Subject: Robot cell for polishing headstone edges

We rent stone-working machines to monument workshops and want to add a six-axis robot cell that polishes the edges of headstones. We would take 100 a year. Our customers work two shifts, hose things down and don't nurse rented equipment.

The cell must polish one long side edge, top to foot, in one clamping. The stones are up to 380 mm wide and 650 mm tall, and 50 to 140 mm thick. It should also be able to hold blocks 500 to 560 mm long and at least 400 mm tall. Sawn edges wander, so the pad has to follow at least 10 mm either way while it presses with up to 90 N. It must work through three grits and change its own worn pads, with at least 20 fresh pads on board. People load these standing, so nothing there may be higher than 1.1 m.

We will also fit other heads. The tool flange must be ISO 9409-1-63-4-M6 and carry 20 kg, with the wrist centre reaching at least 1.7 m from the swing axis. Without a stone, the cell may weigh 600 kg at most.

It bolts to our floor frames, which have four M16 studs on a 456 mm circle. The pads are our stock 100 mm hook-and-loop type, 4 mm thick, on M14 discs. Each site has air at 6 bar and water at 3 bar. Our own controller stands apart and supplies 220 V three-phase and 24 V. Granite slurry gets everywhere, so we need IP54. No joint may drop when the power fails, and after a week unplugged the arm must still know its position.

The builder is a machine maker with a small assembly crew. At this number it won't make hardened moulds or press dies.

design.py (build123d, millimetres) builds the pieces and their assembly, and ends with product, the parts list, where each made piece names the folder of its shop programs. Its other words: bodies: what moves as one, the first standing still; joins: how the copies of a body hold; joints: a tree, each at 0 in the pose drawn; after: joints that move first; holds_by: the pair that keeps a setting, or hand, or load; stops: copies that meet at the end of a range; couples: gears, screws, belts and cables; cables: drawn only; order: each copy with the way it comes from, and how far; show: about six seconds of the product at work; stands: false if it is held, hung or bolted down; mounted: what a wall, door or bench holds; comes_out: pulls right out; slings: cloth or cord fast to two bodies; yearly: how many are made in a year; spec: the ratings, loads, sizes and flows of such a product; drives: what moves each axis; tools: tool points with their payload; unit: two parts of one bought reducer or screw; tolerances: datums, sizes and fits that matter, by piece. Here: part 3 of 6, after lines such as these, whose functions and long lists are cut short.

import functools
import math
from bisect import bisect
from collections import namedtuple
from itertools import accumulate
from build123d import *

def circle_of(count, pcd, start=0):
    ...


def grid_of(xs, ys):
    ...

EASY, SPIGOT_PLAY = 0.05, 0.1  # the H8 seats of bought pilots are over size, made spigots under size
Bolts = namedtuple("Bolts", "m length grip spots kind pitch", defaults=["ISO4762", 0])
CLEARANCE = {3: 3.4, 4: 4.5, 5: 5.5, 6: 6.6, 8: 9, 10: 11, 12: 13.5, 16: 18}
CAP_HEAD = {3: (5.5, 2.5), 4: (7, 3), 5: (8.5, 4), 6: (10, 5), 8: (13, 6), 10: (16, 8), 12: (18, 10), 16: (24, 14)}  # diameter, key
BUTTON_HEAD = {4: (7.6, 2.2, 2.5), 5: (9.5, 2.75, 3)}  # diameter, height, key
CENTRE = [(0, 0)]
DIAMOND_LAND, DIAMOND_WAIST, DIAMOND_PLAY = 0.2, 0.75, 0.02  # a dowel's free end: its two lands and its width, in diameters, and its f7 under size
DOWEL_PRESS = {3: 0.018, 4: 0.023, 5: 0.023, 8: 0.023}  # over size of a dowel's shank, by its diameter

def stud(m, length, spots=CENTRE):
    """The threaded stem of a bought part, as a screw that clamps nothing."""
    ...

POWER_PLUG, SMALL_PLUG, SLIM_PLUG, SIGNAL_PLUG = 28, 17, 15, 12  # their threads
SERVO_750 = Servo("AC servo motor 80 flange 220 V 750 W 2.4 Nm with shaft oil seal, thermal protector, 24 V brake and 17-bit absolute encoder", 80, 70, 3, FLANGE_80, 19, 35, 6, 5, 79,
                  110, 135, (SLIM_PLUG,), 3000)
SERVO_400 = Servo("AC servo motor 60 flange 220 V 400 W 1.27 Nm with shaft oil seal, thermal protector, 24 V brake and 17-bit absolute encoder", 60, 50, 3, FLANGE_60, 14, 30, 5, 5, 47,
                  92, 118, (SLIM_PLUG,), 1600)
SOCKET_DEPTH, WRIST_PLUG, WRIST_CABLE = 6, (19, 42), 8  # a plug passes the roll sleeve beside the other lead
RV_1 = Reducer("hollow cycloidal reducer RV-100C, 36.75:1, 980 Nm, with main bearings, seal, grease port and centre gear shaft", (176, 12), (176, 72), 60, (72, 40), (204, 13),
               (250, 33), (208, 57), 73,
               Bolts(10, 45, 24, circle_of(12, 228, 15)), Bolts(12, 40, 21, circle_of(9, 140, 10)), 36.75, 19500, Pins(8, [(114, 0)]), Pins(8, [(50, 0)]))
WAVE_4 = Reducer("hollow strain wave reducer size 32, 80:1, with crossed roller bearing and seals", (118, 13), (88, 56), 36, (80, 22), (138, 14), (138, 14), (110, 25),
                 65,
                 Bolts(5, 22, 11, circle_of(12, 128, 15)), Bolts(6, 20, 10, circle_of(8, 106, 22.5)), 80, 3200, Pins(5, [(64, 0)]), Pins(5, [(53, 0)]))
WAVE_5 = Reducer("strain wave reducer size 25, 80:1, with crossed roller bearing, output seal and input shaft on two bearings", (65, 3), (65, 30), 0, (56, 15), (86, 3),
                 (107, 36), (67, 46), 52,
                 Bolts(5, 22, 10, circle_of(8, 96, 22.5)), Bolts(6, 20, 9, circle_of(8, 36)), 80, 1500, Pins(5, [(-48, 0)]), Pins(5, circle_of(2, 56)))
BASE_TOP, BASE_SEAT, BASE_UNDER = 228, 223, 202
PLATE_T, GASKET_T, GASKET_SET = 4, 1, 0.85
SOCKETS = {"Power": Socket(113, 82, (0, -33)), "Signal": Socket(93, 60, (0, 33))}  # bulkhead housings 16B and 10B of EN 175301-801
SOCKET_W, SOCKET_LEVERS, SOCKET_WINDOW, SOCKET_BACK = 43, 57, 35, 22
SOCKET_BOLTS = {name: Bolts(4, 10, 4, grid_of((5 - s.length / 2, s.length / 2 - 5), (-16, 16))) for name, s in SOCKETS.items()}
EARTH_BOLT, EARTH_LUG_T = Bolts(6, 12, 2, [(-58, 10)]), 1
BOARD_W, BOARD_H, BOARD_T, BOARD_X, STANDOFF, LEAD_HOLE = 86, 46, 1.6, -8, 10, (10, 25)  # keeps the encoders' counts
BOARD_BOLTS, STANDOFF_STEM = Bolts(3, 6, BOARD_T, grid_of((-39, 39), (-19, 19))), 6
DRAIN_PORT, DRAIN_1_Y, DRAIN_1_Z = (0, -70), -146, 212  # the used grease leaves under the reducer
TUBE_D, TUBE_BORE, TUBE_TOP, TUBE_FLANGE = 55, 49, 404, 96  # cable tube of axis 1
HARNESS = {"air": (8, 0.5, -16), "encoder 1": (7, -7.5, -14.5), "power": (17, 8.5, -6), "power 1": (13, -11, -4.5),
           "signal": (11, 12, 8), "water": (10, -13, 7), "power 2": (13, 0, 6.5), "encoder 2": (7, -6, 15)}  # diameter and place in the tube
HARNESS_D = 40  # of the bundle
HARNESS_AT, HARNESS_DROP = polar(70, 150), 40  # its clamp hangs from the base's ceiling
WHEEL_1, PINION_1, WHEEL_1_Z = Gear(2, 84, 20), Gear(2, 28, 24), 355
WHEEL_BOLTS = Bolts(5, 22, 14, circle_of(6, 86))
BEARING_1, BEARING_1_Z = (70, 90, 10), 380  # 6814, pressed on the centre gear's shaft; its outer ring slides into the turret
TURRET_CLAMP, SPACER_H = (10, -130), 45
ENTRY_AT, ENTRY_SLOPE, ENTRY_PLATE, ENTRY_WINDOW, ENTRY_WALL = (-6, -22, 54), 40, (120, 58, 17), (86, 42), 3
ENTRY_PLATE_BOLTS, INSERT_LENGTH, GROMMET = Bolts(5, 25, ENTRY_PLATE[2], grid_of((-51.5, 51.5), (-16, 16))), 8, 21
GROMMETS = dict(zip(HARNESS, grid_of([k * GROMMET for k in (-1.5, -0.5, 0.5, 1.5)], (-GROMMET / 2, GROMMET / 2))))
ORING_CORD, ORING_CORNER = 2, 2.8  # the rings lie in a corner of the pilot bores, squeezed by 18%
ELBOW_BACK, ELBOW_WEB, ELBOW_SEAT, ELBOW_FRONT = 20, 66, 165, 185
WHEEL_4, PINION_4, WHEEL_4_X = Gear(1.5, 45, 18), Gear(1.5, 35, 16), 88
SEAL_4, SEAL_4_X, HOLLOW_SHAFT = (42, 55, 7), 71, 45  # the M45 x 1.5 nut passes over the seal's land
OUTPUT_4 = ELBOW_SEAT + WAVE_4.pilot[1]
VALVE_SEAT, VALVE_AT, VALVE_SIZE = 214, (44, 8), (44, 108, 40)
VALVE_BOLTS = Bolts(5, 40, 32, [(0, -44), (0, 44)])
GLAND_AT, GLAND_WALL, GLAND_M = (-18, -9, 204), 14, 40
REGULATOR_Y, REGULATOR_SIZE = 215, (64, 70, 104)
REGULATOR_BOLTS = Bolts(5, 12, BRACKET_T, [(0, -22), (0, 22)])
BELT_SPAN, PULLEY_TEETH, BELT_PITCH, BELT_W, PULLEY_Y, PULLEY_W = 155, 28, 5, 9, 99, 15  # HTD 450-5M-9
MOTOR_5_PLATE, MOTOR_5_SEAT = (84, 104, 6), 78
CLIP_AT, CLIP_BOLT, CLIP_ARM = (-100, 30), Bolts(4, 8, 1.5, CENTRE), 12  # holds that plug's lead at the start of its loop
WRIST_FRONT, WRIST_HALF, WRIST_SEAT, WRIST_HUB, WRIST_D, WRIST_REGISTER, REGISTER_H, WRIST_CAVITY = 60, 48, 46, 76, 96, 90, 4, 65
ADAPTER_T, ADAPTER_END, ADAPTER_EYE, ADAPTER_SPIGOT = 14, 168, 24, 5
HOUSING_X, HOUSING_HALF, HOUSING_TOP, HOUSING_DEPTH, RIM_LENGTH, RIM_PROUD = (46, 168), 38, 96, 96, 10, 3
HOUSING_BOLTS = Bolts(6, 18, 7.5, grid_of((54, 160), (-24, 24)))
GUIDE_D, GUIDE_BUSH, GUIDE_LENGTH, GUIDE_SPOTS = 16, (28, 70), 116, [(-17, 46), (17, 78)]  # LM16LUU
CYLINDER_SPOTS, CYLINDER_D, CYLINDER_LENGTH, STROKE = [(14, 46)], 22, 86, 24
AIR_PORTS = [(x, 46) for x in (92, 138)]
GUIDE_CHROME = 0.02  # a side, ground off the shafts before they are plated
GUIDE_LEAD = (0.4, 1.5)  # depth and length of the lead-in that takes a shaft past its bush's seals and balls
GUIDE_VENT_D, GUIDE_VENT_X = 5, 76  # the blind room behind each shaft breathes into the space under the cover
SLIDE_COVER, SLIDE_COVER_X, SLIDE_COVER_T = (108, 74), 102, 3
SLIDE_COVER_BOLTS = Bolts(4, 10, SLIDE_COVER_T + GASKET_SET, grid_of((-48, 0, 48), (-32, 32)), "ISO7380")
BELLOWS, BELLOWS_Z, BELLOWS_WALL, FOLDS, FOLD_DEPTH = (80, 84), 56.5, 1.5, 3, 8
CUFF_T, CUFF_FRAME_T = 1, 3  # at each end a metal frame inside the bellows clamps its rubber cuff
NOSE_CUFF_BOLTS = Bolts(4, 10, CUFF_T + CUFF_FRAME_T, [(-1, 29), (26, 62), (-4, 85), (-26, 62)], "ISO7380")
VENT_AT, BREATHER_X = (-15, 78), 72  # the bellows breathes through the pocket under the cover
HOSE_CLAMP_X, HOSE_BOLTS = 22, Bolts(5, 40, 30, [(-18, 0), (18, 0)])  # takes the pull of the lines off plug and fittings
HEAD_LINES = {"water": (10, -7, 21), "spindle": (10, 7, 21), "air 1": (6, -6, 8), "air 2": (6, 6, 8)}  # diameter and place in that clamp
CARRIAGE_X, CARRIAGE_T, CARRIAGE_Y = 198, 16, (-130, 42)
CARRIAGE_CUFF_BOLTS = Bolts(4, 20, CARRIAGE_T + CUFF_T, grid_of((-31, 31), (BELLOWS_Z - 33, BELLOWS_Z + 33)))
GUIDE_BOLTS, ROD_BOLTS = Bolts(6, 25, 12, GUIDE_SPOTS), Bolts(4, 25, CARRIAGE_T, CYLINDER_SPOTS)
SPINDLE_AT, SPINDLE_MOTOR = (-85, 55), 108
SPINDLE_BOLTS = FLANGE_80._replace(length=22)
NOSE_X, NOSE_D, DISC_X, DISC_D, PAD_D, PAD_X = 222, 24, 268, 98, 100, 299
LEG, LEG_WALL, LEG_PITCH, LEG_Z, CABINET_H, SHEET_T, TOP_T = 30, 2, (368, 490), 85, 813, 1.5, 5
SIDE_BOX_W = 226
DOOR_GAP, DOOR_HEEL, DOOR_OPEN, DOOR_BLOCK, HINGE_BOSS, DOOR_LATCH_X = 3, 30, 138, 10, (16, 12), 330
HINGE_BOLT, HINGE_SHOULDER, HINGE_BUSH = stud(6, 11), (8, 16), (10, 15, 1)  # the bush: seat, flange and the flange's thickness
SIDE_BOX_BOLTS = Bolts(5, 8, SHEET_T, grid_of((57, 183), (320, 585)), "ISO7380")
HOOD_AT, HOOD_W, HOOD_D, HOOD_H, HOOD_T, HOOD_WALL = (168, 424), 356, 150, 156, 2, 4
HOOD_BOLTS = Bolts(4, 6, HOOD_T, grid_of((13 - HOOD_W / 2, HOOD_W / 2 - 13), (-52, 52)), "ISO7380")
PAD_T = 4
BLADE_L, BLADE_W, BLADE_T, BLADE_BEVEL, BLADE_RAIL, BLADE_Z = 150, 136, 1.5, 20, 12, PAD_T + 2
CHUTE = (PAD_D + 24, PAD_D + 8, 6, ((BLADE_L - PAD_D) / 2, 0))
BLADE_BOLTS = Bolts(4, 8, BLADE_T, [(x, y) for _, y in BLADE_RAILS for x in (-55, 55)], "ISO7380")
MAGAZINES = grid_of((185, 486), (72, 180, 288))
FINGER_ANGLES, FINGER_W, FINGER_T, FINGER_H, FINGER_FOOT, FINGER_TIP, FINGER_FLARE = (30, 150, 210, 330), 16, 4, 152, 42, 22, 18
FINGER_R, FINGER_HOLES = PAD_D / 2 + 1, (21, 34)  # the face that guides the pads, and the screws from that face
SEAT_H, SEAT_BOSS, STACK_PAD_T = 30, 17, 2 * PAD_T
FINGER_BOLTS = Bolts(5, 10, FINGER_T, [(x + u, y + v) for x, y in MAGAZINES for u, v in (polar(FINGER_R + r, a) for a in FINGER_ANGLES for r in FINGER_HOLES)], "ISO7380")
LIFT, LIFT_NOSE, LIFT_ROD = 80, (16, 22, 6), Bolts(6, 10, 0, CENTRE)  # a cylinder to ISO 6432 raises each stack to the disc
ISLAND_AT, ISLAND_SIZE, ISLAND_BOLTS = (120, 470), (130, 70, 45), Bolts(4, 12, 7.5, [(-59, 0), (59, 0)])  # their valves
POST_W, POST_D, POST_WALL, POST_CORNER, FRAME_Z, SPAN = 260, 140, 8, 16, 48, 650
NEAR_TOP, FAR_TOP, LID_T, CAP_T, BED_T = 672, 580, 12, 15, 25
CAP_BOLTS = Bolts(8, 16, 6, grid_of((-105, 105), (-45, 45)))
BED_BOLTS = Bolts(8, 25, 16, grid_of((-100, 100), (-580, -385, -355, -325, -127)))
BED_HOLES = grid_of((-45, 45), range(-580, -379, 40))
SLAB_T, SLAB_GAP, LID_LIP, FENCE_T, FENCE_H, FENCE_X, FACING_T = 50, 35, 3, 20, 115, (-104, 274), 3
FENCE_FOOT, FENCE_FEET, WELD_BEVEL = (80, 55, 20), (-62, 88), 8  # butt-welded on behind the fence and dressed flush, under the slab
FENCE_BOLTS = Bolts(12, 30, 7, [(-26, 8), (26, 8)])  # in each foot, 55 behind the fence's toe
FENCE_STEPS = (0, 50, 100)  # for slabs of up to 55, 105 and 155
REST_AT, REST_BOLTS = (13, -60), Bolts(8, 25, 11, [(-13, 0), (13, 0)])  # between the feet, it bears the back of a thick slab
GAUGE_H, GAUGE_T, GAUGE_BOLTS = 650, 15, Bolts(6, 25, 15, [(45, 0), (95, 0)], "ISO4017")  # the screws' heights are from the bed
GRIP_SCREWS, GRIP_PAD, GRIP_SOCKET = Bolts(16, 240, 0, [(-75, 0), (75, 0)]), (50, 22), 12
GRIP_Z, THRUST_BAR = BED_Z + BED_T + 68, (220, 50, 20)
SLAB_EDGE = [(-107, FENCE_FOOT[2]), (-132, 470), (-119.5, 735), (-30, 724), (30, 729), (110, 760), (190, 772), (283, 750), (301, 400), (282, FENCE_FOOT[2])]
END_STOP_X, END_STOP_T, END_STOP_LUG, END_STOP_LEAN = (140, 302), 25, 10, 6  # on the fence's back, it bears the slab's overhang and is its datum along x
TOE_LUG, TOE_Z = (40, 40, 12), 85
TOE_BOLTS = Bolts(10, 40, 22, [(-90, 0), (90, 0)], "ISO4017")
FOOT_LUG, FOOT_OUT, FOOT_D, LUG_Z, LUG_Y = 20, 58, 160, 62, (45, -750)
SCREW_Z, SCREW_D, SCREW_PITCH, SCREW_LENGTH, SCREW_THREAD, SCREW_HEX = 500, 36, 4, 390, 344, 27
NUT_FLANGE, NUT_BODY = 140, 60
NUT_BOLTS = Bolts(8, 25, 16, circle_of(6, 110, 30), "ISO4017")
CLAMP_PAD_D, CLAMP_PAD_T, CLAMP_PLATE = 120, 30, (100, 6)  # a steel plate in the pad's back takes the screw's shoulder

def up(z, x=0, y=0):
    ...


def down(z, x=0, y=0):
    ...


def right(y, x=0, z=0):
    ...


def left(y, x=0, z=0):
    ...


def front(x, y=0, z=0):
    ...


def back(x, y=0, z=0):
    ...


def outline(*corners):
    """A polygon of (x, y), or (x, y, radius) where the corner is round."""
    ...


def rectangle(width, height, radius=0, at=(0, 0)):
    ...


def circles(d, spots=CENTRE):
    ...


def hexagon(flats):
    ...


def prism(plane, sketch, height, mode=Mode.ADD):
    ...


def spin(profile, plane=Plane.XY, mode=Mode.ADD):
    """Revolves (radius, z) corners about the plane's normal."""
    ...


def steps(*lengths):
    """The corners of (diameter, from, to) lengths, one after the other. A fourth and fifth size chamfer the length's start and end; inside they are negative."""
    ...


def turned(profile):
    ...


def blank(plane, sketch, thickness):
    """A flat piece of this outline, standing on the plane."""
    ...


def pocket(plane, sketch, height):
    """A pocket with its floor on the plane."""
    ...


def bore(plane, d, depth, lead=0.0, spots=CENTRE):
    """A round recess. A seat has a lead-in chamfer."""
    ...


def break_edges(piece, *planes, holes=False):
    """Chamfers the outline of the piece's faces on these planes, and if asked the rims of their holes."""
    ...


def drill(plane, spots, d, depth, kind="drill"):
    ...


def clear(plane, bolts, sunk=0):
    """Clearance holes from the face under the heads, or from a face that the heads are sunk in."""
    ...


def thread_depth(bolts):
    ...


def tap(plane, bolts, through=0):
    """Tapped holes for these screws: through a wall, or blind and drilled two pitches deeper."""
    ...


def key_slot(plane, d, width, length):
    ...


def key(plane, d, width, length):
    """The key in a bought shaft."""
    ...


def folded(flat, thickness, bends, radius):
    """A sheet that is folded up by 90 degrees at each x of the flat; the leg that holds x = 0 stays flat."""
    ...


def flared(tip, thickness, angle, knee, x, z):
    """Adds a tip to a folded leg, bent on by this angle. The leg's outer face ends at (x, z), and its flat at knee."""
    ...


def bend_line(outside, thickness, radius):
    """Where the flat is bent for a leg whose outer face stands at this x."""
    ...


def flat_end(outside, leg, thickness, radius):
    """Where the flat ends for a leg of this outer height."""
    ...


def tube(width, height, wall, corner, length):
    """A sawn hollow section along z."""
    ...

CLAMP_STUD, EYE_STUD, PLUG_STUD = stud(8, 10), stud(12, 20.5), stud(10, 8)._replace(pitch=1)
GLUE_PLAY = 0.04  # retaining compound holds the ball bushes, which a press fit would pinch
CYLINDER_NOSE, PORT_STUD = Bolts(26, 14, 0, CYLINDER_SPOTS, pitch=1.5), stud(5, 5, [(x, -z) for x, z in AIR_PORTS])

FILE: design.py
def make_slide_housing():
    rear, nose = HOUSING_X
    middle, rim = (rear + nose) / 2, nose - RIM_LENGTH
    mouth = thread_depth(CYLINDER_NOSE) + 2 * CYLINDER_NOSE.pitch  # of the bore that the cylinder's O-rings seal in
    with BuildPart() as housing:
        blank(up(ADAPTER_T), rectangle(nose - rear, 2 * (HOUSING_HALF + RIM_PROUD), 1, (middle, 0)), HOUSING_TOP + RIM_PROUD - ADAPTER_T)
        pocket(up(HOUSING_TOP, rim - 64), rectangle(128, 108, 11), RIM_PROUD)
        for side, way in ((right, 1), (left, -1)):
            pocket(side(way * HOUSING_HALF, rim - 64, 56), rectangle(128, 112, 11), RIM_PROUD)
        tap(down(ADAPTER_T), HOUSING_BOLTS)
        pocket(down(ADAPTER_T + 14, middle), rectangle(92, 66, 11), 14)
        pocket(up(HOUSING_TOP - 32, SLIDE_COVER_X, VENT_AT[0]), rectangle(84, 26, 11), 32)
        tap(up(HOUSING_TOP, SLIDE_COVER_X), SLIDE_COVER_BOLTS)
        drill(front(nose), [VENT_AT], 12, 28)
        tap(left(-HOUSING_HALF, BREATHER_X, VENT_AT[1]), PLUG_STUD, through=11)
        drill(front(nose), GUIDE_SPOTS, GUIDE_D + 1, HOUSING_DEPTH)
        for y, z in GUIDE_SPOTS:
            drill(up(HOUSING_TOP), [(GUIDE_VENT_X, y)], GUIDE_VENT_D, HOUSING_TOP - z - GUIDE_D / 4)
        bore(front(nose), GUIDE_BUSH[0] + GLUE_PLAY, GUIDE_BUSH[1], 0.5, GUIDE_SPOTS)
        bore(front(nose), CYLINDER_NOSE.m - CYLINDER_NOSE.pitch, mouth, spots=CYLINDER_SPOTS)
        bore(front(nose - mouth), CYLINDER_D, CYLINDER_LENGTH + 2 - mouth, 1, CYLINDER_SPOTS)
        tap(front(nose), CYLINDER_NOSE)
        tap(front(nose), NOSE_CUFF_BOLTS)
        tap(right(HOUSING_HALF), PORT_STUD)
        drill(right(HOUSING_HALF), PORT_STUD.spots, 2.5, HOUSING_HALF - CYLINDER_SPOTS[0][0] - CYLINDER_D / 2 + 1)
    return housing.part


def slide_cover_outline():
    return rectangle(*SLIDE_COVER, 3) - circles(CLEARANCE[4], SLIDE_COVER_BOLTS.spots)


def make_slide_cover():
    with BuildPart() as cover:
        blank(Plane.XY, slide_cover_outline(), SLIDE_COVER_T)
    return cover.part


def make_slide_gasket():
    with BuildPart() as gasket:
        blank(Plane.XY, slide_cover_outline() - rectangle(SLIDE_COVER[0] - 22, SLIDE_COVER[1] - 19, 4), GASKET_T)
    return gasket.part


def make_guide_shaft():
    radius = GUIDE_D / 2 - GUIDE_CHROME
    with BuildPart() as shaft:
        spin([(0, 0), (radius - GUIDE_LEAD[0], 0), (radius, GUIDE_LEAD[1]), (radius, GUIDE_LENGTH), (0, GUIDE_LENGTH)])
        tap(up(GUIDE_LENGTH), GUIDE_BOLTS._replace(spots=CENTRE))
    return shaft.part


def make_carriage_plate():
    """Its back on z = 0; x and y are the head's y and z."""
    low, high = CARRIAGE_Y
    flipped = lambda spots: [(x, -y) for x, y in spots]
    with BuildPart() as plate:
        blank(Plane.XY, rectangle(high - low, BELLOWS[1] + 3, 4, ((low + high) / 2, BELLOWS_Z)), CARRIAGE_T)
        bore(up(CARRIAGE_T, *SPINDLE_AT), 30, CARRIAGE_T, 0.5)
        bore(down(0, *SPINDLE_AT), SERVO_750.pilot + EASY, 4, 0.5)
        tap(down(0, *SPINDLE_AT), SPINDLE_BOLTS, through=CARRIAGE_T)
        bore(down(0), GUIDE_D + EASY, CARRIAGE_T - GUIDE_BOLTS.grip, 0.4, flipped(GUIDE_SPOTS))
        drill(down(0), flipped(GUIDE_SPOTS), CLEARANCE[6], CARRIAGE_T)
        drill(down(0), flipped(CYLINDER_SPOTS + CARRIAGE_CUFF_BOLTS.spots), CLEARANCE[4], CARRIAGE_T)
    return plate.part


MOTOR_NOSE, DISC_STUD = stud(16, 16), stud(14, 16)


def make_spindle_nose():  # M14 x 2 for the backing disc; water runs through its bore
    length = DISC_X - NOSE_X
    with BuildPart() as nose:
        turned(steps((NOSE_D, 0, length, 0.8, 0.8), (11, length, length + 4.15),
                     (DISC_STUD.m, length + 4.15, length + DISC_STUD.length, 0, 1.4)) + steps((6, 0, length + DISC_STUD.length))[::-1])
        tap(down(0), MOTOR_NOSE)
        for side, way in ((right, 1), (left, -1)):
            pocket(side(way * 10.5, z=length - 11), rectangle(36, 12, 5), 3)
    return nose.part


# ================================================================ pad cabinet
def cabinet_tube(length):
    with BuildPart() as piece:
        tube(LEG, LEG, LEG_WALL, 3, length)
    return piece.part

FRAME_FOOT = LEG_Z + 20
PANEL_H = CABINET_H - FRAME_FOOT - 2 * LEG - 4
CABINET_W, CABINET_D = LEG_PITCH[0] + LEG + SIDE_BOX_W, LEG_PITCH[1] + LEG


def make_cabinet_leg():
    return cabinet_tube(CABINET_H - FRAME_FOOT)


def make_front_rail():
    return cabinet_tube(LEG_PITCH[0] - LEG)


def make_side_rail():
    return cabinet_tube(LEG_PITCH[1] - LEG)


def make_leg_block():
    with BuildPart() as block:
        blank(Plane.XY, rectangle(LEG, LEG, 3), FRAME_FOOT - LEG_Z)
        tap(up(FRAME_FOOT - LEG_Z), stud(16, 0), through=FRAME_FOOT - LEG_Z)
    return block.part


def channel(width, leg, length, thickness, holes=None, cut_outs=None):
    """A sheet folded to a U. holes: (diameter, spots) in the leg on +x, each as (height on the leg, y). cut_outs: a sketch in its back."""
    line, end = bend_line(width / 2, thickness, thickness), flat_end(width / 2, leg, thickness, thickness)
    flat = rectangle(2 * end, length)
    if holes:
        flat -= circles(holes[0], [(end - leg + height, y) for height, y in holes[1]])
    folded(flat - cut_outs if cut_outs else flat, thickness, (line, -line), thickness)


PANEL_FACE = LEG / 2 - 3  # from the legs' middle


def cabinet_panel(pitch, gap=0):
    with BuildPart() as panel:
        channel(pitch - LEG - 2 * gap, 20, PANEL_H, SHEET_T)
    return panel.part


def make_front_panel():
    return cabinet_panel(LEG_PITCH[0], DOOR_GAP)


def make_door_block():  # welded on by its edge on -y: two in the door take the bushes, one under the rail the latch
    reach = PANEL_FACE - SHEET_T
    with BuildPart() as block:
        blank(Plane.XY, outline((-10, -reach), (10, -reach), (10, 9, 4), (-10, 9, 4)), DOOR_BLOCK)
        drill(up(DOOR_BLOCK), CENTRE, HINGE_BUSH[0], DOOR_BLOCK, "ream")
    return block.part


def make_hinge_boss():
    d, height = HINGE_BOSS
    with BuildPart() as boss:
        blank(Plane.XY, circles(d), height)
        tap(up(height), HINGE_BOLT, through=height)
    return boss.part


def make_back_panel():
    return cabinet_panel(LEG_PITCH[0])


def make_side_panel():
    return cabinet_panel(LEG_PITCH[1])


SIDE_BOX_Z = (CABINET_H + FRAME_FOOT) / 2


def make_side_box():
    with BuildPart() as box:
        channel(CABINET_D, SIDE_BOX_W, CABINET_H - FRAME_FOOT, SHEET_T, (CLEARANCE[5], [(SIDE_BOX_W - x, z - SIDE_BOX_Z) for x, z in SIDE_BOX_BOLTS.spots]))
        break_edges(box, up(SIDE_BOX_W), left(FRAME_FOOT - SIDE_BOX_Z))
    return box.part


def make_mounting_plate():  # carries the valve island on the side box's four screws
    with BuildPart() as plate:
        blank(Plane.XY, rectangle(170, 320, 5, (ISLAND_AT[0], SIDE_BOX_Z)), TOP_T)
        tap(up(TOP_T), SIDE_BOX_BOLTS, through=TOP_T)
        tap(up(TOP_T, *ISLAND_AT), ISLAND_BOLTS, through=TOP_T)
    return plate.part


def make_cabinet_top():
    with BuildPart() as top:
        blank(Plane.XY, rectangle(CABINET_W, CABINET_D, 2, ((CABINET_W - LEG) / 2, LEG_PITCH[1] / 2)) - circles(LIFT_NOSE[0] + 0.3, MAGAZINES), TOP_T)
        break_edges(top, up(TOP_T), down(0))
        tap(up(TOP_T), FINGER_BOLTS, through=TOP_T)
    return top.part


def make_hood():
    """Upside down, its top on z = 0."""
    with BuildPart() as hood:
        channel(HOOD_W, HOOD_H, HOOD_D, HOOD_T, cut_outs=rectangle(*CHUTE) + circles(CLEARANCE[5], BLADE_BOLTS.spots))
        break_edges(hood, left(-HOOD_D / 2), right(HOOD_D / 2))
    return hood.part


def make_hood_wall():
    with BuildPart() as wall:
        half, height = HOOD_W / 2 - HOOD_T, HOOD_H / 2
        blank(Plane.XY, outline((-half, -height), (half, -height), (half, height - HOOD_T, HOOD_T), (-half, height - HOOD_T, HOOD_T)), HOOD_WALL)
        tap(up(HOOD_WALL), HOOD_BOLTS, through=HOOD_WALL)
    return wall.part


def make_hood_bezel():
    with BuildPart() as bezel:
        blank(Plane.XY, rectangle(HOOD_W, HOOD_H - 8, 2) - rectangle(HOOD_W - 52, HOOD_H - 34, 2) - circles(CLEARANCE[4], HOOD_BOLTS.spots), HOOD_T)
        break_edges(bezel, up(HOOD_T), holes=True)
    return bezel.part


def make_blade_rail():
    with BuildPart() as rail:
        blank(Plane.XY, rectangle(BLADE_L, BLADE_RAIL, 2), BLADE_Z)
        tap(up(BLADE_Z), BLADE_BOLTS._replace(spots=[(x, 0) for x, _ in BLADE_BOLTS.spots[:2]]), through=BLADE_Z)
    return rail.part


def make_stripper_blade():
    """Its edge is on +x."""
    heel = BLADE_L / 2 - BLADE_T / math.tan(math.radians(BLADE_BEVEL))
    with BuildPart() as blade:
        blank(Plane.XY, rectangle(BLADE_L, BLADE_W, 2) - circles(CLEARANCE[4], BLADE_BOLTS.spots), BLADE_T)
        prism(left(BLADE_W / 2), outline((BLADE_L / 2, 0), (BLADE_L / 2, BLADE_T), (heel, BLADE_T)), BLADE_W, Mode.SUBTRACT)
    return blade.part


def make_magazine_finger():
    """The inner screw's hole at the origin, the upright on +x. The tip flares, and leads the disc in."""
    face, t, half = FINGER_HOLES[0], FINGER_T, FINGER_W / 2
    heel, knee = face - FINGER_FOOT, flat_end(face, FINGER_H, t, t)
    flat = outline((heel, -half, 4), (knee, -half), (knee, half), (heel, half, 4)) - circles(CLEARANCE[5], [(face - r, 0) for r in FINGER_HOLES])
    tip = outline((0, -half), (FINGER_TIP, -4, 2), (FINGER_TIP, 4, 2), (0, half))
    with BuildPart() as finger:
        folded(flat, t, (bend_line(face, t, t),), t)
        flared(tip, t, FINGER_FLARE, knee, face, FINGER_H)
    return finger.part


def make_pad_seat():
    """Its top on z = 0; the peg is lower than one pad."""
    with BuildPart() as seat:
        turned([(0, -SEAT_BOSS), *steps((16, -SEAT_BOSS, -5, 0.5), (88, -5, 0, 0, 0.5), (11.5, 0, PAD_T - 1, 0, 1)), (0, PAD_T - 1)])
        tap(down(-SEAT_BOSS), LIFT_ROD)
    return seat.part


# ================================================================ slab fixture
def fixture_tube(length):
    tube(POST_W, POST_D, POST_WALL, POST_CORNER, length)


def make_far_post():
    with BuildPart() as post:
        fixture_tube(FAR_TOP - FRAME_Z)
        break_edges(post, down(0), holes=True)
        for side, way in ((right, 1), (left, -1)):
            drill(side(way * POST_D / 2, z=GRIP_Z - FRAME_Z), GRIP_SCREWS.spots, CLEARANCE[GRIP_SCREWS.m], POST_WALL)
    return post.part


def make_thrust_bar():
    length, height, thickness = THRUST_BAR
    with BuildPart() as bar:
        blank(Plane.XY, rectangle(length, height, 5), thickness)
        tap(up(thickness), GRIP_SCREWS, through=thickness)
    return bar.part


def make_near_post():
    with BuildPart() as post:
        fixture_tube(NEAR_TOP - FRAME_Z)
        break_edges(post, down(0), holes=True)
        bore(left(-POST_D / 2, z=SCREW_Z - FRAME_Z), NUT_BODY + 0.5, POST_WALL)
        tap(left(-POST_D / 2, z=SCREW_Z - FRAME_Z), NUT_BOLTS, through=POST_WALL)
        bore(right(POST_D / 2, z=SCREW_Z - FRAME_Z), SCREW_D + 4, POST_WALL)
    return post.part


def make_fixture_beam():
    with BuildPart() as beam:
        fixture_tube(SPAN)
        tap(right(POST_D / 2), BED_BOLTS, through=POST_WALL)
    return beam.part


def make_post_lid():
    with BuildPart() as lid:
        blank(Plane.XY, rectangle(POST_W + 2 * LID_LIP, POST_D + 2 * LID_LIP, 6), LID_T)
        tap(up(LID_T), CAP_BOLTS, through=LID_T)
    return lid.part


def make_post_cap():
    with BuildPart() as cap:
        blank(Plane.XY, rectangle(POST_W, POST_D - 4, 3), CAP_T)
        clear(up(CAP_T), CAP_BOLTS, CAP_T - CAP_BOLTS.grip)
    return cap.part


def make_foot_lug():
    with BuildSketch() as shape:
        add(outline((-FOOT_OUT, -26), (0, -26), (0, 26), (-FOOT_OUT, 26)))
        Circle(26)
        Circle(CLEARANCE[16] / 2, mode=Mode.SUBTRACT)
    with BuildPart() as lug:
        blank(Plane.XY, shape.sketch, FOOT_LUG)
    return lug.part


FENCE_Y = -SLAB_GAP - SLAB_T - FACING_T  # its back
FOOT_SPOTS = [(x, FENCE_Y + FENCE_FOOT[1] / 2) for x in FENCE_FEET]


def make_bed_plate():
    fence_holes = [(x + u, y + v - step) for step in FENCE_STEPS for x, y in FOOT_SPOTS for u, v in FENCE_BOLTS.spots]
    with BuildPart() as bed:
        blank(Plane.XY, rectangle(POST_W - 4, SPAN - 16, 3, (0, -SPAN / 2)), BED_T)
        break_edges(bed, up(BED_T), down(0))
        clear(up(BED_T), BED_BOLTS, BED_T - BED_BOLTS.grip)
        tap(up(BED_T), stud(12, 0, BED_HOLES), through=BED_T)
        tap(up(BED_T), FENCE_BOLTS._replace(spots=fence_holes), through=BED_T)
        tap(up(BED_T, *REST_AT), REST_BOLTS, through=BED_T)
    return bed.part


def fence_outline(height):
    start, end = FENCE_X
    return rectangle(end - start, height, 2, ((start + end) / 2, FENCE_H - height / 2))


FENCE_ENDS = back(FENCE_X[0], z=FENCE_T / 2), front(FENCE_X[1], z=FENCE_T / 2)


def make_fence():
    with BuildPart() as fence:
        blank(Plane.XY, fence_outline(FENCE_H), FENCE_T)
        break_edges(fence, up(FENCE_T), down(0))
        for end in FENCE_ENDS:
            tap(end, GAUGE_BOLTS)
    return fence.part


def make_edge_gauge():
    """Lies on the fence's end with z = 0, x up from the bed. Its outer face is the line that the pad follows at mid-stroke."""
    with BuildPart() as gauge:
        blank(Plane.XY, rectangle(GAUGE_H, GAUGE_T, 1, (FENCE_FOOT[2] + GAUGE_H / 2, 0)), GAUGE_T)
        break_edges(gauge, up(GAUGE_T), down(0))
        clear(up(GAUGE_T), GAUGE_BOLTS)
    return gauge.part


def make_end_stop():  # its lug is low, and leaves the slab's edge free
    (start, end), (datum, floor) = END_STOP_X, SLAB_EDGE[-1]
    top, lean = floor + END_STOP_LUG, END_STOP_LUG * math.tan(math.radians(END_STOP_LEAN))
    with BuildPart() as stop:
        blank(Plane.XY, outline((start, 0), (end, 0, 4), (end, top, 4), (datum + lean, top, 2), (datum, floor), (start, floor)), END_STOP_T)
    return stop.part


def make_fence_foot():
    width, depth, height = FENCE_FOOT
    with BuildPart() as foot:
        blank(Plane.XY, rectangle(width, depth), height)
        chamfer(foot.faces().sort_by(Axis.Y)[0].edges().filter_by(Axis.X), WELD_BEVEL)
        clear(up(height), FENCE_BOLTS, height - FENCE_BOLTS.grip)
    return foot.part


def make_fence_facing():  # grips the polished face and doesn't mark it
    with BuildPart() as facing:
        blank(Plane.XY, fence_outline(FENCE_H - FENCE_FOOT[2] - 5), FACING_T)
    return facing.part


def make_slab_rest():
    height = FENCE_FOOT[2]
    with BuildPart() as rest:
        blank(Plane.XY, rectangle(50, 44, 2), height)
        clear(up(height), REST_BOLTS, height - REST_BOLTS.grip)
    return rest.part


def make_toe_lug():
    width, depth, height = TOE_LUG
    with BuildPart() as lug:
        blank(Plane.XY, outline((-width / 2, depth / 2), (-width / 2, -depth / 2, 10), (width / 2, -depth / 2, 10), (width / 2, depth / 2)), height)
        tap(up(height), TOE_BOLTS._replace(spots=CENTRE), through=height)
    return lug.part


NUT_BOSS, NUT_SPIGOT = 24, 20
PAD_BOLT, PAD_JOURNAL = Bolts(8, 18, 3, CENTRE), (20, 14.3)


def make_clamp_nut():
    """The face that bears on the post at z = 0, the boss toward +z."""
    top = NUT_BOLTS.grip + NUT_BOSS
    with BuildPart() as nut:
        turned(steps((NUT_BODY, -NUT_SPIGOT, 0, 1), (NUT_FLANGE, 0, NUT_BOLTS.grip, 0, 2),
                     (NUT_BODY, NUT_BOLTS.grip, top, 0, 2)) + steps((SCREW_D, -NUT_SPIGOT, top))[::-1])
        clear(up(NUT_BOLTS.grip), NUT_BOLTS)
    return nut.part


def make_clamp_screw():
    neck, journal = SCREW_THREAD, -PAD_JOURNAL[1]
    with BuildPart() as screw:
        turned([(0, journal), *steps((PAD_JOURNAL[0] - 0.1, journal, 0, 0.5), (SCREW_D, 0, neck, 2.5, 2.5), (30.5, neck, SCREW_LENGTH, 0, 1)), (0, SCREW_LENGTH)])
        tap(down(journal), PAD_BOLT)
        pocket(up(SCREW_LENGTH - 28), circles(80) - hexagon(SCREW_HEX), 28)
    return screw.part


def make_clamp_pad():
    with BuildPart() as pad:
        turned(steps((CLAMP_PAD_D, 0, CLAMP_PAD_T, 5, 2))
               + steps((CLAMP_PLATE[0] + 1, 0, CLAMP_PLATE[1], -0.5), (PAD_JOURNAL[0], CLAMP_PLATE[1], 14), (34, 14, CLAMP_PAD_T, 0, -0.5))[::-1])
    return pad.part


def make_clamp_plate():
    d, thickness = CLAMP_PLATE
    with BuildPart() as plate:
        blank(Plane.XY, circles(d) - circles(PAD_JOURNAL[0] + 0.3), thickness)
    return plate.part


# ================================================================ bought parts
def make_screw(bolts):
    """ISO 4762, ISO 7380 or ISO 4017."""
    m = bolts.m
    with BuildPart() as screw:
        spin([(0, -bolts.length), *steps((m, -bolts.length, 0, min(0.12 * m, 0.6))), (0, 0)])
        if bolts.kind == "ISO4017":
            prism(Plane.XY, hexagon(CAP_HEAD[m][0]), 0.64 * m)
        elif bolts.kind == "ISO7380":
            d, height, socket = BUTTON_HEAD[m]
            spin([(0, 0), (d / 2, 0), (d / 2, 0.15 * height), (0.38 * d, 0.7 * height), (0.21 * d, height), (0, height)])
            prism(down(height), hexagon(socket), 0.6 * height, Mode.SUBTRACT)
        else:
            d, socket = CAP_HEAD[m]
            spin([(0, 0), *steps((d, 0, m, 0, 0.09 * m)), (0, m)])
            prism(down(m), hexagon(socket), 0.55 * m, Mode.SUBTRACT)
    return screw.part


def revolved(profile):
    with BuildPart() as piece:
        spin(profile)
    return piece.part


def annulus(inner, outer, width):
    return revolved(steps((outer, 0, width)) + steps((inner, 0, width))[::-1])


def hex_nut(d, flats, height):
    with BuildPart() as nut:
        prism(Plane.XY, hexagon(flats) - circles(d), height)
    return nut.part


def o_ring(d, cord=ORING_CORD):
    """Of this bore, against the face z = 0."""
    with BuildPart() as ring:
        with Locations((0, 0, cord / 2)):
            Torus(d / 2 + cord / 2, cord / 2)
    return ring.part


def lip_seal(size):
    shaft, seat, width = size
    mid = (shaft + seat) / 4
    return revolved([(seat / 2 + 0.1, 0), (seat / 2 + 0.1, width), (mid + 1, width), (mid + 1, 2), (mid - 0.5, 2), (mid - 0.5, width - 1), (shaft / 2 - 0.15, width - 2),
                     (shaft / 2 + 0.6, 0)])


def bearing_ring(size, outer):
    """The balls are drawn as a band on the inner ring."""
    bore_d, seat, width = size
    split, play = bore_d + 0.36 * (seat - bore_d), 0.06 * outer
    race = steps((split + play, 0, width / 4 - play / 2), (split + 0.3 * (seat - bore_d) + play, width / 4 - play / 2, 0.75 * width + play / 2),
                 (split + play, 0.75 * width + play / 2, width))
    return revolved(steps((seat if outer else bore_d, 0, width)) + race[::-1])


def fluted(servo, size):
    """A motor's section: a square with a flute along each screw."""
    corner = servo.square / 2
    flute = (corner - servo.bolts.spots[0][0]) * math.sqrt(2) + CAP_HEAD[servo.bolts.m][0] / 2 + 1
    return rectangle(size, size) - circles(2 * flute, grid_of((-corner, corner), (-corner, corner)))


def motor_flange(servo):
    prism(down(0), rectangle(servo.square, servo.square, servo.square / 6 if servo.square < 70 else 7) - circles(CLEARANCE[servo.bolts.m], servo.bolts.spots),
          servo.bolts.grip)
    spin([(0, 0), *steps((servo.pilot - 0.02, 0, servo.spigot, 0, 0.4)), (0, servo.spigot)])


def sockets(servo):
    """Where the power and the encoder plug screw in; small motors have one plug for both."""
    power = right(servo.square / 2, z=-servo.stator - servo.sockets[0] / 2 - 5.5)
    return [power, right(0.36 * servo.square, z=-(servo.brake + servo.encoder) / 2)][:len(servo.sockets)]


def servo_stator(servo):
    cavity = -servo.bolts.grip - 6
    with BuildPart() as stator:
        motor_flange(servo)
        prism(down(-servo.bolts.grip), fluted(servo, servo.square - 2), servo.stator - servo.bolts.grip)
        spin([(0, -servo.stator), *steps((servo.square / 2 + 1, -servo.stator, cavity), (servo.shaft + 4.06, cavity, servo.spigot)), (0, servo.spigot)],
             mode=Mode.SUBTRACT)
    return stator.part


def servo_brake(servo):
    disc = -servo.brake + 8
    with BuildPart() as brake:
        prism(down(-servo.stator), fluted(servo, servo.square), servo.brake - servo.stator)
        spin([(0, -servo.brake), *steps((servo.shaft + 0.06, -servo.brake, disc - 3), (0.6 * servo.square + 2, disc - 3, disc + 1),
                                        (servo.shaft + 0.06, disc + 1, -servo.stator)), (0, -servo.stator)], mode=Mode.SUBTRACT)
        drill(sockets(servo)[0], CENTRE, servo.sockets[0], SOCKET_DEPTH + 2)
    return brake.part


def servo_encoder(servo):
    size = 0.72 * servo.square
    with BuildPart() as encoder:
        prism(down(-servo.brake), rectangle(size, size, size / 4), servo.encoder - servo.brake)
        chamfer(encoder.faces().sort_by(Axis.Z)[0].edges(), 2)
        drill(up(-servo.brake), CENTRE, 0.5 * servo.square, servo.encoder - servo.brake - 6)
        for plane in sockets(servo)[1:]:
            drill(plane, CENTRE, servo.sockets[1], SOCKET_DEPTH + 2)
    return encoder.part


def end_bolt(servo, grip):
    """Holds a gear or pulley on the shaft."""
    return Bolts(servo.end, 2 * round((grip + 1.8 * servo.end) / 2), grip, CENTRE)


def servo_rotor(servo):
    """Shaft, magnets, brake disc and code disc."""
    disc, code, collar = -servo.brake + 8, -servo.brake - 10, servo.spigot + 1
    with BuildPart() as rotor:
        spin([(0, code - 1), *steps((0.4 * servo.square, code - 1, code), (servo.shaft, code, disc - 2.5), (0.6 * servo.square, disc - 2.5, disc + 0.5),
                                    (servo.shaft, disc + 0.5, 0.1 - servo.stator),
                                    (servo.square / 2, 0.1 - servo.stator, -servo.bolts.grip - 6.1), (servo.shaft + 4, -servo.bolts.grip - 6.1, collar),
                                    (servo.shaft - 0.02, collar, servo.reach, 0, 0.5)), (0, servo.reach)])
        key(up(servo.reach * 0.45), servo.shaft, servo.key, servo.reach * 0.55 - 2)
        drill(up(servo.reach), CENTRE, servo.end, 3 * servo.end)
    return rotor.part


def plug_length(m):
    return 2 * m


def make_plug(m):
    return revolved([(0, -SOCKET_DEPTH), *steps((m, -SOCKET_DEPTH, 0), (m + 5, 0, 0.6 * m, 0, 1), (m + 1, 0.6 * m, 1.5 * m), (0.75 * m, 1.5 * m, plug_length(m), 0, 1)),
                     (0, plug_length(m))])


def make_wrist_plug():
    """Its coupling sleeve runs its whole length."""
    d, length = WRIST_PLUG
    return on_stud(stud(SLIM_PLUG, SOCKET_DEPTH), (d, 0, length, 0, 2))


PLUG_KNEE, PLUG_OUTLET = 29, 24


def make_angled_plug(m):
    """Its cable leaves toward +x."""
    with BuildPart() as plug:
        add(on_stud(stud(m, SOCKET_DEPTH), (m + 5, 0, 0.6 * m, 0, 1), (m + 1, 0.6 * m, PLUG_KNEE + 9, 0, 2)))
        spin([(0, 0), *steps((m - 2, 0, PLUG_OUTLET, 0, 1)), (0, PLUG_OUTLET)], front(0, z=PLUG_KNEE))
    return plug.part


def make_dowel(pins):
    """A diamond pin: the shank is round, and the free end bears only on two lands, at +y and -y. The joint's pilot centres, and the pin only clocks."""
    d, length = pins.d, 2 * pins.d + pins.through
    land, waist = DIAMOND_LAND * d / 2, DIAMOND_WAIST * d / 2
    diamond = outline((waist, 0), (land, d / 2), (-land, d / 2), (-waist, 0), (-land, -d / 2), (land, -d / 2))
    with BuildPart() as pin:
        spin([(0, 0), *steps((d + DOWEL_PRESS[d], 0, d, 0.1 * d), (d - DIAMOND_PLAY, d, length, 0, 0.1 * d)), (0, length)])
        prism(up(d), circles(2 * d) - diamond, length - d, Mode.SUBTRACT)
    return pin.part


def reducer_case(unit, lip=0):
    """With its pins or circular spline, and the outer race. lip: the bore that carries the input shaft."""
    start, inner, core_end = unit.collar[1], unit.core[0] + 0.08, min(unit.core[1] + 0.1, unit.end)
    inside = [(inner, start, start + 2.95), (inner + 8, start + 2.95, start + 9.05), (inner, start + 9.05, core_end), (lip + 0.08 if lip else inner, core_end, unit.end)]
    outside = [(unit.collar[0] - 0.03, start, unit.flange[1]), (unit.flange[0], unit.flange[1], unit.pilot[1]), (unit.pilot[0] - 0.03, unit.pilot[1], unit.end)]
    with BuildPart() as case:
        spin(steps(*[s for s in outside if s[2] > s[1]]) + steps(*[s for s in inside if s[2] > s[1]])[::-1])
        drill(down(unit.flange[1]), unit.case.spots, CLEARANCE[unit.case.m], unit.pilot[1] - unit.flange[1])
        drill(down(unit.flange[1]), unit.case_pins.spots, unit.case_pins.d + 0.02, unit.pilot[1] - unit.flange[1])
    return case.part


def reducer_output(unit):
    """The carrier with its discs, or the flexspline with its inner race."""
    start, (core, end) = unit.collar[1], unit.core
    with BuildPart() as output:
        spin(steps((unit.nose[0] - 0.03, 0, unit.nose[1], 0.4), (core, unit.nose[1], start + 3), (core + 8, start + 3, start + 9), (core, start + 9, end))
             + steps((unit.hole, 0, unit.cavity[1]), (unit.cavity[0], unit.cavity[1], end))[::-1])
        prism(Plane.XY, circles(unit.out.m, unit.out.spots), thread_depth(unit.out), Mode.SUBTRACT)
        drill(down(0), unit.out_pins.spots, unit.out_pins.d + 0.02, unit.out_pins.d + 1)
        if unit is RV_1:
            drill(up(end), [DRAIN_PORT], 8, end)
    return output.part


def make_centre_gear_shaft():
    seat, top = WHEEL_1_Z - BASE_SEAT, BEARING_1_Z - BASE_SEAT
    with BuildPart() as shaft:
        spin(steps((RV_1.cavity[0] - 0.06, RV_1.cavity[1] + 0.1, seat - 10), (100, seat - 10, seat), (71.98, seat, top),
                   (BEARING_1[0] + 0.01, top, top + BEARING_1[2], 0, 0.5))
             + steps((RV_1.hole, RV_1.cavity[1] + 0.1, top + BEARING_1[2]))[::-1])
        drill(up(seat), WHEEL_BOLTS.spots, WHEEL_BOLTS.m, 10)
    return shaft.part


def input_gear(unit, servo, span, web, hub):
    """An input gear or wave generator on its motor's shaft; span runs from the output face to the motor's flange."""
    nose, shaft_end = unit.cavity[1] + 2, span - servo.reach
    top = min(span - servo.spigot - 2, shaft_end + 0.85 * servo.reach) if hub else shaft_end + 0.6 * servo.reach
    outside = [(unit.cavity[0] - 2, nose, shaft_end - 20), (hub, shaft_end - 20, top)] if hub else [(unit.cavity[0] - 2, nose, top)]
    inside = [(CAP_HEAD[servo.end][0] + 1, nose, shaft_end - web), (CLEARANCE[servo.end], shaft_end - web, shaft_end), (servo.shaft, shaft_end, top)]
    with BuildPart() as gear:
        spin(steps(*outside) + steps(*[s for s in inside if s[2] > s[1]])[::-1])
        key_slot(up(shaft_end), servo.shaft, servo.key, top - shaft_end)
    return gear.part


ROLL_NUT_H = 7
WHEEL_4_SEAT = OUTPUT_4 - WHEEL_4_X - WHEEL_4.width
ROLL_THREAD_END = WHEEL_4_SEAT + WHEEL_4.width + ROLL_NUT_H + 1


def make_roll_wave_generator():
    end = OUTPUT_4 - ELBOW_WEB - 2
    with BuildPart() as shaft:
        spin(steps((WAVE_4.cavity[0] - 0.06, WAVE_4.cavity[1] + 0.1, WAVE_4.core[1]), (56, WAVE_4.core[1], WHEEL_4_SEAT), (HOLLOW_SHAFT - 0.02, WHEEL_4_SEAT, ROLL_THREAD_END),
                   (SEAL_4[0] - 0.02, ROLL_THREAD_END, end, 0, 1))
             + steps((WAVE_4.hole + 10, WAVE_4.cavity[1] + 0.1, WAVE_4.core[1]), (WAVE_4.hole, WAVE_4.core[1], end))[::-1])
        key(up(WHEEL_4_SEAT + 1), HOLLOW_SHAFT, 8, WHEEL_4.width - 2)
        drill(up(end), CENTRE, WAVE_4.hole, end)
    return shaft.part


PULLEY_BORE = MOTOR_5_SEAT + SERVO_400.reach - PULLEY_Y
PULLEY_BOLT = end_bolt(SERVO_400, 3)
PULLEY_R = PULLEY_TEETH * BELT_PITCH / math.tau - 0.57  # over the teeth


def make_bend_wave_generator():
    seat = PULLEY_Y - WRIST_SEAT
    with BuildPart() as shaft:
        spin([(0, WAVE_5.cavity[1] + 0.1), *steps((WAVE_5.cavity[0] - 0.06, WAVE_5.cavity[1] + 0.1, WAVE_5.core[1]), (20, WAVE_5.core[1], seat - 0.5),
                                                  (SERVO_400.shaft - 0.02, seat - 0.5, seat + PULLEY_BORE, 0, 0.5)), (0, seat + PULLEY_BORE)])
        key(up(seat + 1), SERVO_400.shaft, SERVO_400.key, PULLEY_BORE - 3)
        drill(up(seat + PULLEY_BORE), CENTRE, SERVO_400.end, 3 * SERVO_400.end)
    return shaft.part


def make_pulley(outboard):
    """With one flange; the two pulleys guide the belt from opposite sides."""
    web, rim = PULLEY_BORE + PULLEY_BOLT.grip, 2
    low = 0 if outboard else rim
    with BuildPart() as pulley:
        prism(up(low), circles(2 * PULLEY_R) - circles(3.2, circle_of(PULLEY_TEETH, 2 * PULLEY_R - 1.1)), PULLEY_W - rim)
        prism(up(PULLEY_W - rim if outboard else 0), circles(50), rim)
        spin([(0, 0), *steps((SERVO_400.shaft, 0, PULLEY_BORE), (CLEARANCE[5], PULLEY_BORE, web), (12, web, PULLEY_W)), (0, PULLEY_W)], mode=Mode.SUBTRACT)
        key_slot(Plane.XY, SERVO_400.shaft, SERVO_400.key, PULLEY_BORE)
    return pulley.part


def make_belt():  # its teeth are left off
    with BuildPart() as belt:
        with BuildSketch():
            with Locations((-BELT_SPAN / 2, 0)):
                SlotCenterToCenter(BELT_SPAN, 2 * PULLEY_R + 3.5)
                SlotCenterToCenter(BELT_SPAN, 2 * PULLEY_R + 0.02, mode=Mode.SUBTRACT)
        extrude(amount=BELT_W)
    return belt.part


def on_stud(stem, *lengths):
    """A round part that stands on z = 0, its stem below."""
    return revolved([(0, -stem.length), *steps((stem.m, -stem.length, 0, 0.5), *lengths), (0, lengths[-1][2])])


def make_lifting_eye():  # DIN 580 M12
    with BuildPart() as eye:
        add(on_stud(EYE_STUD, (30, 0, 10, 0, 4)))
        with Locations(left(0, z=26)):
            Torus(21, 6)
    return eye.part


CONDUIT_D, CONDUIT_UP = 42.5, 38  # NW36: the lines fill less than half of its bore


def make_conduit_holder():
    """The conduit runs along x."""
    with BuildPart() as holder:
        add(on_stud(CLAMP_STUD, (20, 0, 13)))
        prism(front(-11, z=CONDUIT_UP), circles(56) - circles(CONDUIT_D + 1.5), 22)
    return holder.part


def make_grease_plug():
    with BuildPart() as plug:
        add(on_stud(PLUG_STUD, (14, 0, 3)))
        prism(down(3), hexagon(5), 5, Mode.SUBTRACT)
    return plug.part


def base_socket(name):
    length, window, _ = SOCKETS[name]
    bolts = SOCKET_BOLTS[name]
    with BuildPart() as socket:
        prism(Plane.XY, rectangle(length, SOCKET_W, 4) - circles(CLEARANCE[bolts.m], bolts.spots), bolts.grip)
        prism(Plane.XY, rectangle(length - 20, SOCKET_W, 5), 27)
        prism(down(0), rectangle(window - 2, SOCKET_WINDOW - 2, 2), SOCKET_BACK)
        prism(down(27), rectangle(window, SOCKET_WINDOW, 2), 14, Mode.SUBTRACT)
        levers = rectangle(length + 12, SOCKET_LEVERS, 4) - rectangle(length + 2, SOCKET_W - 1) - rectangle(length - 60, 2 * SOCKET_LEVERS)
        prism(up(14), levers, 10)
    return socket.part


def bulkhead(stem, passage):
    with BuildPart() as fitting:
        add(on_stud(stem, (stem.m + 2, 0, 16, 0, 2)))
        prism(Plane.XY, hexagon(stem.m + 4), 5)
        drill(up(16), CENTRE, passage, 16 + stem.length)
    return fitting.part


def make_holder_spacer():
    with BuildPart() as spacer:
        prism(Plane.XY, hexagon(17), SPACER_H)
        prism(down(0), circles(CLAMP_STUD.m), CLAMP_STUD.length)
        drill(up(SPACER_H), CENTRE, CLAMP_STUD.m, CLAMP_STUD.length + 4)
    return spacer.part


def make_earth_lug():
    """Its barrel points to -x."""
    with BuildPart() as lug:
        prism(Plane.XY, circles(12) + rectangle(12, 6, at=(-8, 0)) - circles(6.5), EARTH_LUG_T)
        prism(back(-11, z=3), circles(5.6), 10)
    return lug.part


def make_standoff():
    with BuildPart() as standoff:
        prism(Plane.XY, hexagon(5.5), STANDOFF)
        prism(down(0), circles(3), STANDOFF_STEM)
        drill(up(STANDOFF), CENTRE, 3, 7)
    return standoff.part


def make_cable_sleeve():
    """Lines the lower mouth of the cable tube, which begins at z = 0."""
    return revolved(steps((TUBE_D - 1, -3, 0, 1), (TUBE_BORE + 0.1, 0, 20, 0, 0.6)) + steps((TUBE_BORE - 3, -3, 20, -2))[::-1])


def make_harness_clamp():
    """Two screws draw its halves round the bundle, which runs along z; its stud points to +x."""
    with BuildPart() as clamp:
        prism(up(-10), circles(HARNESS_D + 10) + rectangle(6, HARNESS_D + 40), 20)
        prism(back(7), circles(10, [(side * (HARNESS_D / 2 + 13), 0) for side in (-1, 1)]), 14)
        spin([(0, -17), *steps((13, -17, 0), (CLAMP_STUD.m, 0, CLAMP_STUD.length, 0, 0.5)), (0, CLAMP_STUD.length)], front(HARNESS_DROP))
        drill(up(10), CENTRE, HARNESS_D + 0.2, 20)
    return clamp.part


def make_entry_plate():
    """Each slit grommet is of its line's size."""
    length, width, height = ENTRY_PLATE
    with BuildPart() as plate:
        prism(Plane.XY, rectangle(length, width, 4), height)
        clear(up(height), ENTRY_PLATE_BOLTS)
        for name, spot in GROMMETS.items():
            prism(up(height, *spot), rectangle(GROMMET - 1, GROMMET - 1, 2), 1)
            drill(up(height + 1), [spot], HARNESS[name][0], height + 1)
    return plate.part


def make_cable_clip():
    """Its screw is at the origin, and the cable runs along x."""
    middle = WRIST_CABLE / 2 + 2.5
    with BuildPart() as clip:
        prism(Plane.XY, rectangle(9, CLIP_ARM + 5, 2, (0, (5 - CLIP_ARM) / 2)) - circles(CLEARANCE[CLIP_BOLT.m]), CLIP_BOLT.grip)
        prism(front(-5, -CLIP_ARM, middle), circles(2 * middle - 0.2) - circles(WRIST_CABLE), 10)
    return clip.part


GLAND_HOLES, GLAND_H = circle_of(3, 16, 180), 20


def make_cable_gland():
    with BuildPart() as gland:
        add(on_stud(stud(GLAND_M, GLAND_WALL + 6), (GLAND_M + 7, 0, 4), (GLAND_M + 2, 4, GLAND_H, 0, 3)))
        drill(up(GLAND_H), GLAND_HOLES, WRIST_CABLE, GLAND_H - 10)
        drill(up(10), CENTRE, GLAND_M - 6, 10 + GLAND_WALL + 6)
    return gland.part


def socket_boss(plane, m):
    """Stands out of a bought unit as far as the plane, and takes a plug."""
    prism(plane, circles(m + 4) - circles(m), -SOCKET_DEPTH - 2)


VALVE_PORTS, VALVE_SOCKET = 10, right(VALVE_SIZE[1] / 2 + 8, z=28)

def make_valve_unit():
    depth, width, height = VALVE_SIZE
    with BuildPart() as valve:
        prism(Plane.XY, rectangle(depth, width, 4), height)
        fillet(valve.faces().sort_by(Axis.Z)[-1].edges(), 3)
        clear(up(height), VALVE_BOLTS, height - VALVE_BOLTS.grip)
        prism(front(depth / 2, -28, 14), circles(10), 3)
        prism(right(width / 2, z=VALVE_PORTS), circles(15, [(-10, 0), (10, 0)]) - circles(10, [(-10, 0), (10, 0)]), 10)
        socket_boss(VALVE_SOCKET, SIGNAL_PLUG)
    return valve.part


REGULATOR_PORTS, REGULATOR_SOCKET = [(-23, -14), (23, -14), (0, -20)], left(-REGULATOR_SIZE[1] / 2 - 8, z=-50)  # two outlets, the inlet


def make_air_regulator():
    """Hangs below z = 0, its gauge toward +x."""
    depth, width, height = REGULATOR_SIZE
    with BuildPart() as regulator:
        prism(down(0), rectangle(depth, width, 6), height)
        spin([(0, 0), *steps((42, 0, 14, 0, 1.5)), (18, 14), (18, 12), (0, 12)], front(depth / 2, z=-62))
        prism(front(depth / 2), circles(13, REGULATOR_PORTS) - circles(6, REGULATOR_PORTS[:2]) - circles(8, REGULATOR_PORTS[2:]), 8)
        socket_boss(REGULATOR_SOCKET, SIGNAL_PLUG)
        drill(up(0), REGULATOR_BOLTS.spots, REGULATOR_BOLTS.m, 10)
    return regulator.part


PISTON = (-54, -48)  # from the housing's nose


def make_air_cylinder():
    """A groove under each of the housing's ports feeds one side of the piston; its hexagon seats on the housing's nose."""
    low, high, nose, barrel = PISTON[0] - STROKE / 2, PISTON[1] + STROKE / 2, -CYLINDER_NOSE.length, CYLINDER_D - SPIGOT_PLAY
    rear, ahead = (x - HOUSING_X[1] for x, _ in AIR_PORTS)
    outside = steps((barrel, -CYLINDER_LENGTH, rear - 3, 1), (19.5, rear - 3, rear + 3), (barrel, rear + 3, ahead - 3), (19.5, ahead - 3, ahead + 3),
                    (barrel, ahead + 3, nose), (CYLINDER_NOSE.m, nose, 0))
    inside = steps((10, rear - 2, low), (16.06, low, high), (11, high, ahead + 2), (8.06, ahead + 2, 0))
    with BuildPart() as cylinder:
        spin([(0, -CYLINDER_LENGTH), *outside, *inside[::-1], (0, rear - 2)])
        prism(Plane.XY, hexagon(27) - circles(8.06), 6)
        for z in (rear, ahead):
            drill(front(barrel / 2, z=z), CENTRE, 2.5, barrel / 2 - 4.5)
    return cylinder.part


def make_breather():
    with BuildPart() as breather:
        add(on_stud(PLUG_STUD, (11, 0, 6, 0, 1)))
        prism(Plane.XY, hexagon(13), 4)
        drill(down(-PLUG_STUD.length), CENTRE, 6.5, PLUG_STUD.length + 4)
        drill(up(6), circle_of(6, 4.4), 1.6, 2)
    return breather.part


def make_hose_clamp():
    """Stands on the adapter's edge; the lines run along y."""
    with BuildPart() as clamp:
        prism(Plane.XY, rectangle(46, ADAPTER_T, 2), HOSE_BOLTS.grip)
        clear(up(HOSE_BOLTS.grip), HOSE_BOLTS)
        for d, x, z in HEAD_LINES.values():
            drill(right(ADAPTER_T / 2, x, z), CENTRE, d, ADAPTER_T)
    return clamp.part


def make_air_fitting():
    with BuildPart() as fitting:
        add(on_stud(PORT_STUD, (8, 0, 3), (10, 3, 14, 0, 1)))
        drill(up(14), CENTRE, 2.5, 14 + PORT_STUD.length)
    return fitting.part


def make_piston_rod():
    end = CARRIAGE_X - HOUSING_X[1]
    return revolved([(0, PISTON[0]), *steps((16, *PISTON), (8, PISTON[1], end)), *steps((ROD_BOLTS.m, end - 12, end))[::-1], (0, end - 12)])


CUFF_END = CUFF_T + CUFF_FRAME_T


def bellows_outline(inset):
    return rectangle(BELLOWS[0] - 2 * inset, BELLOWS[1] - 2 * inset, 6, (0, BELLOWS_Z))


def cuff_outline(inset, bolts):
    """At the nose it is open round the shafts, the cylinder and the vent; the carriage's is a rim, through which the nose's screws are driven."""
    holes = [circles(GUIDE_D + 4, GUIDE_SPOTS), circles(32, CYLINDER_SPOTS), circles(13, [VENT_AT])]
    return bellows_outline(inset) - (holes if bolts is NOSE_CUFF_BOLTS else rectangle(64, 68, 16, (0, BELLOWS_Z)))


def make_bellows():
    """Between the collars lie 53 mm of cloth, for a gap of 34 at the stroke's end."""
    length = CARRIAGE_X - HOUSING_X[1]
    creases = [(0, 0), *[(CUFF_END + (length - 2 * CUFF_END) * k / (2 * FOLDS), FOLD_DEPTH * (k % 2)) for k in range(2 * FOLDS + 1)], (length, 0)]
    with BuildPart() as bellows:
        for wall, mode in ((0, Mode.ADD), (BELLOWS_WALL, Mode.SUBTRACT)):
            loft([up(z) * bellows_outline(wall + inset) for z, inset in creases], ruled=True, mode=mode)
        for z, bolts in ((0, NOSE_CUFF_BOLTS), (length - CUFF_T, CARRIAGE_CUFF_BOLTS)):
            prism(up(z), cuff_outline(1, bolts) - circles(CLEARANCE[bolts.m], bolts.spots), CUFF_T)
    return bellows.part


def cuff_frame(hole, bolts):
    with BuildPart() as frame:
        prism(Plane.XY, cuff_outline(BELLOWS_WALL, bolts) - circles(hole, bolts.spots), CUFF_FRAME_T)
    return frame.part
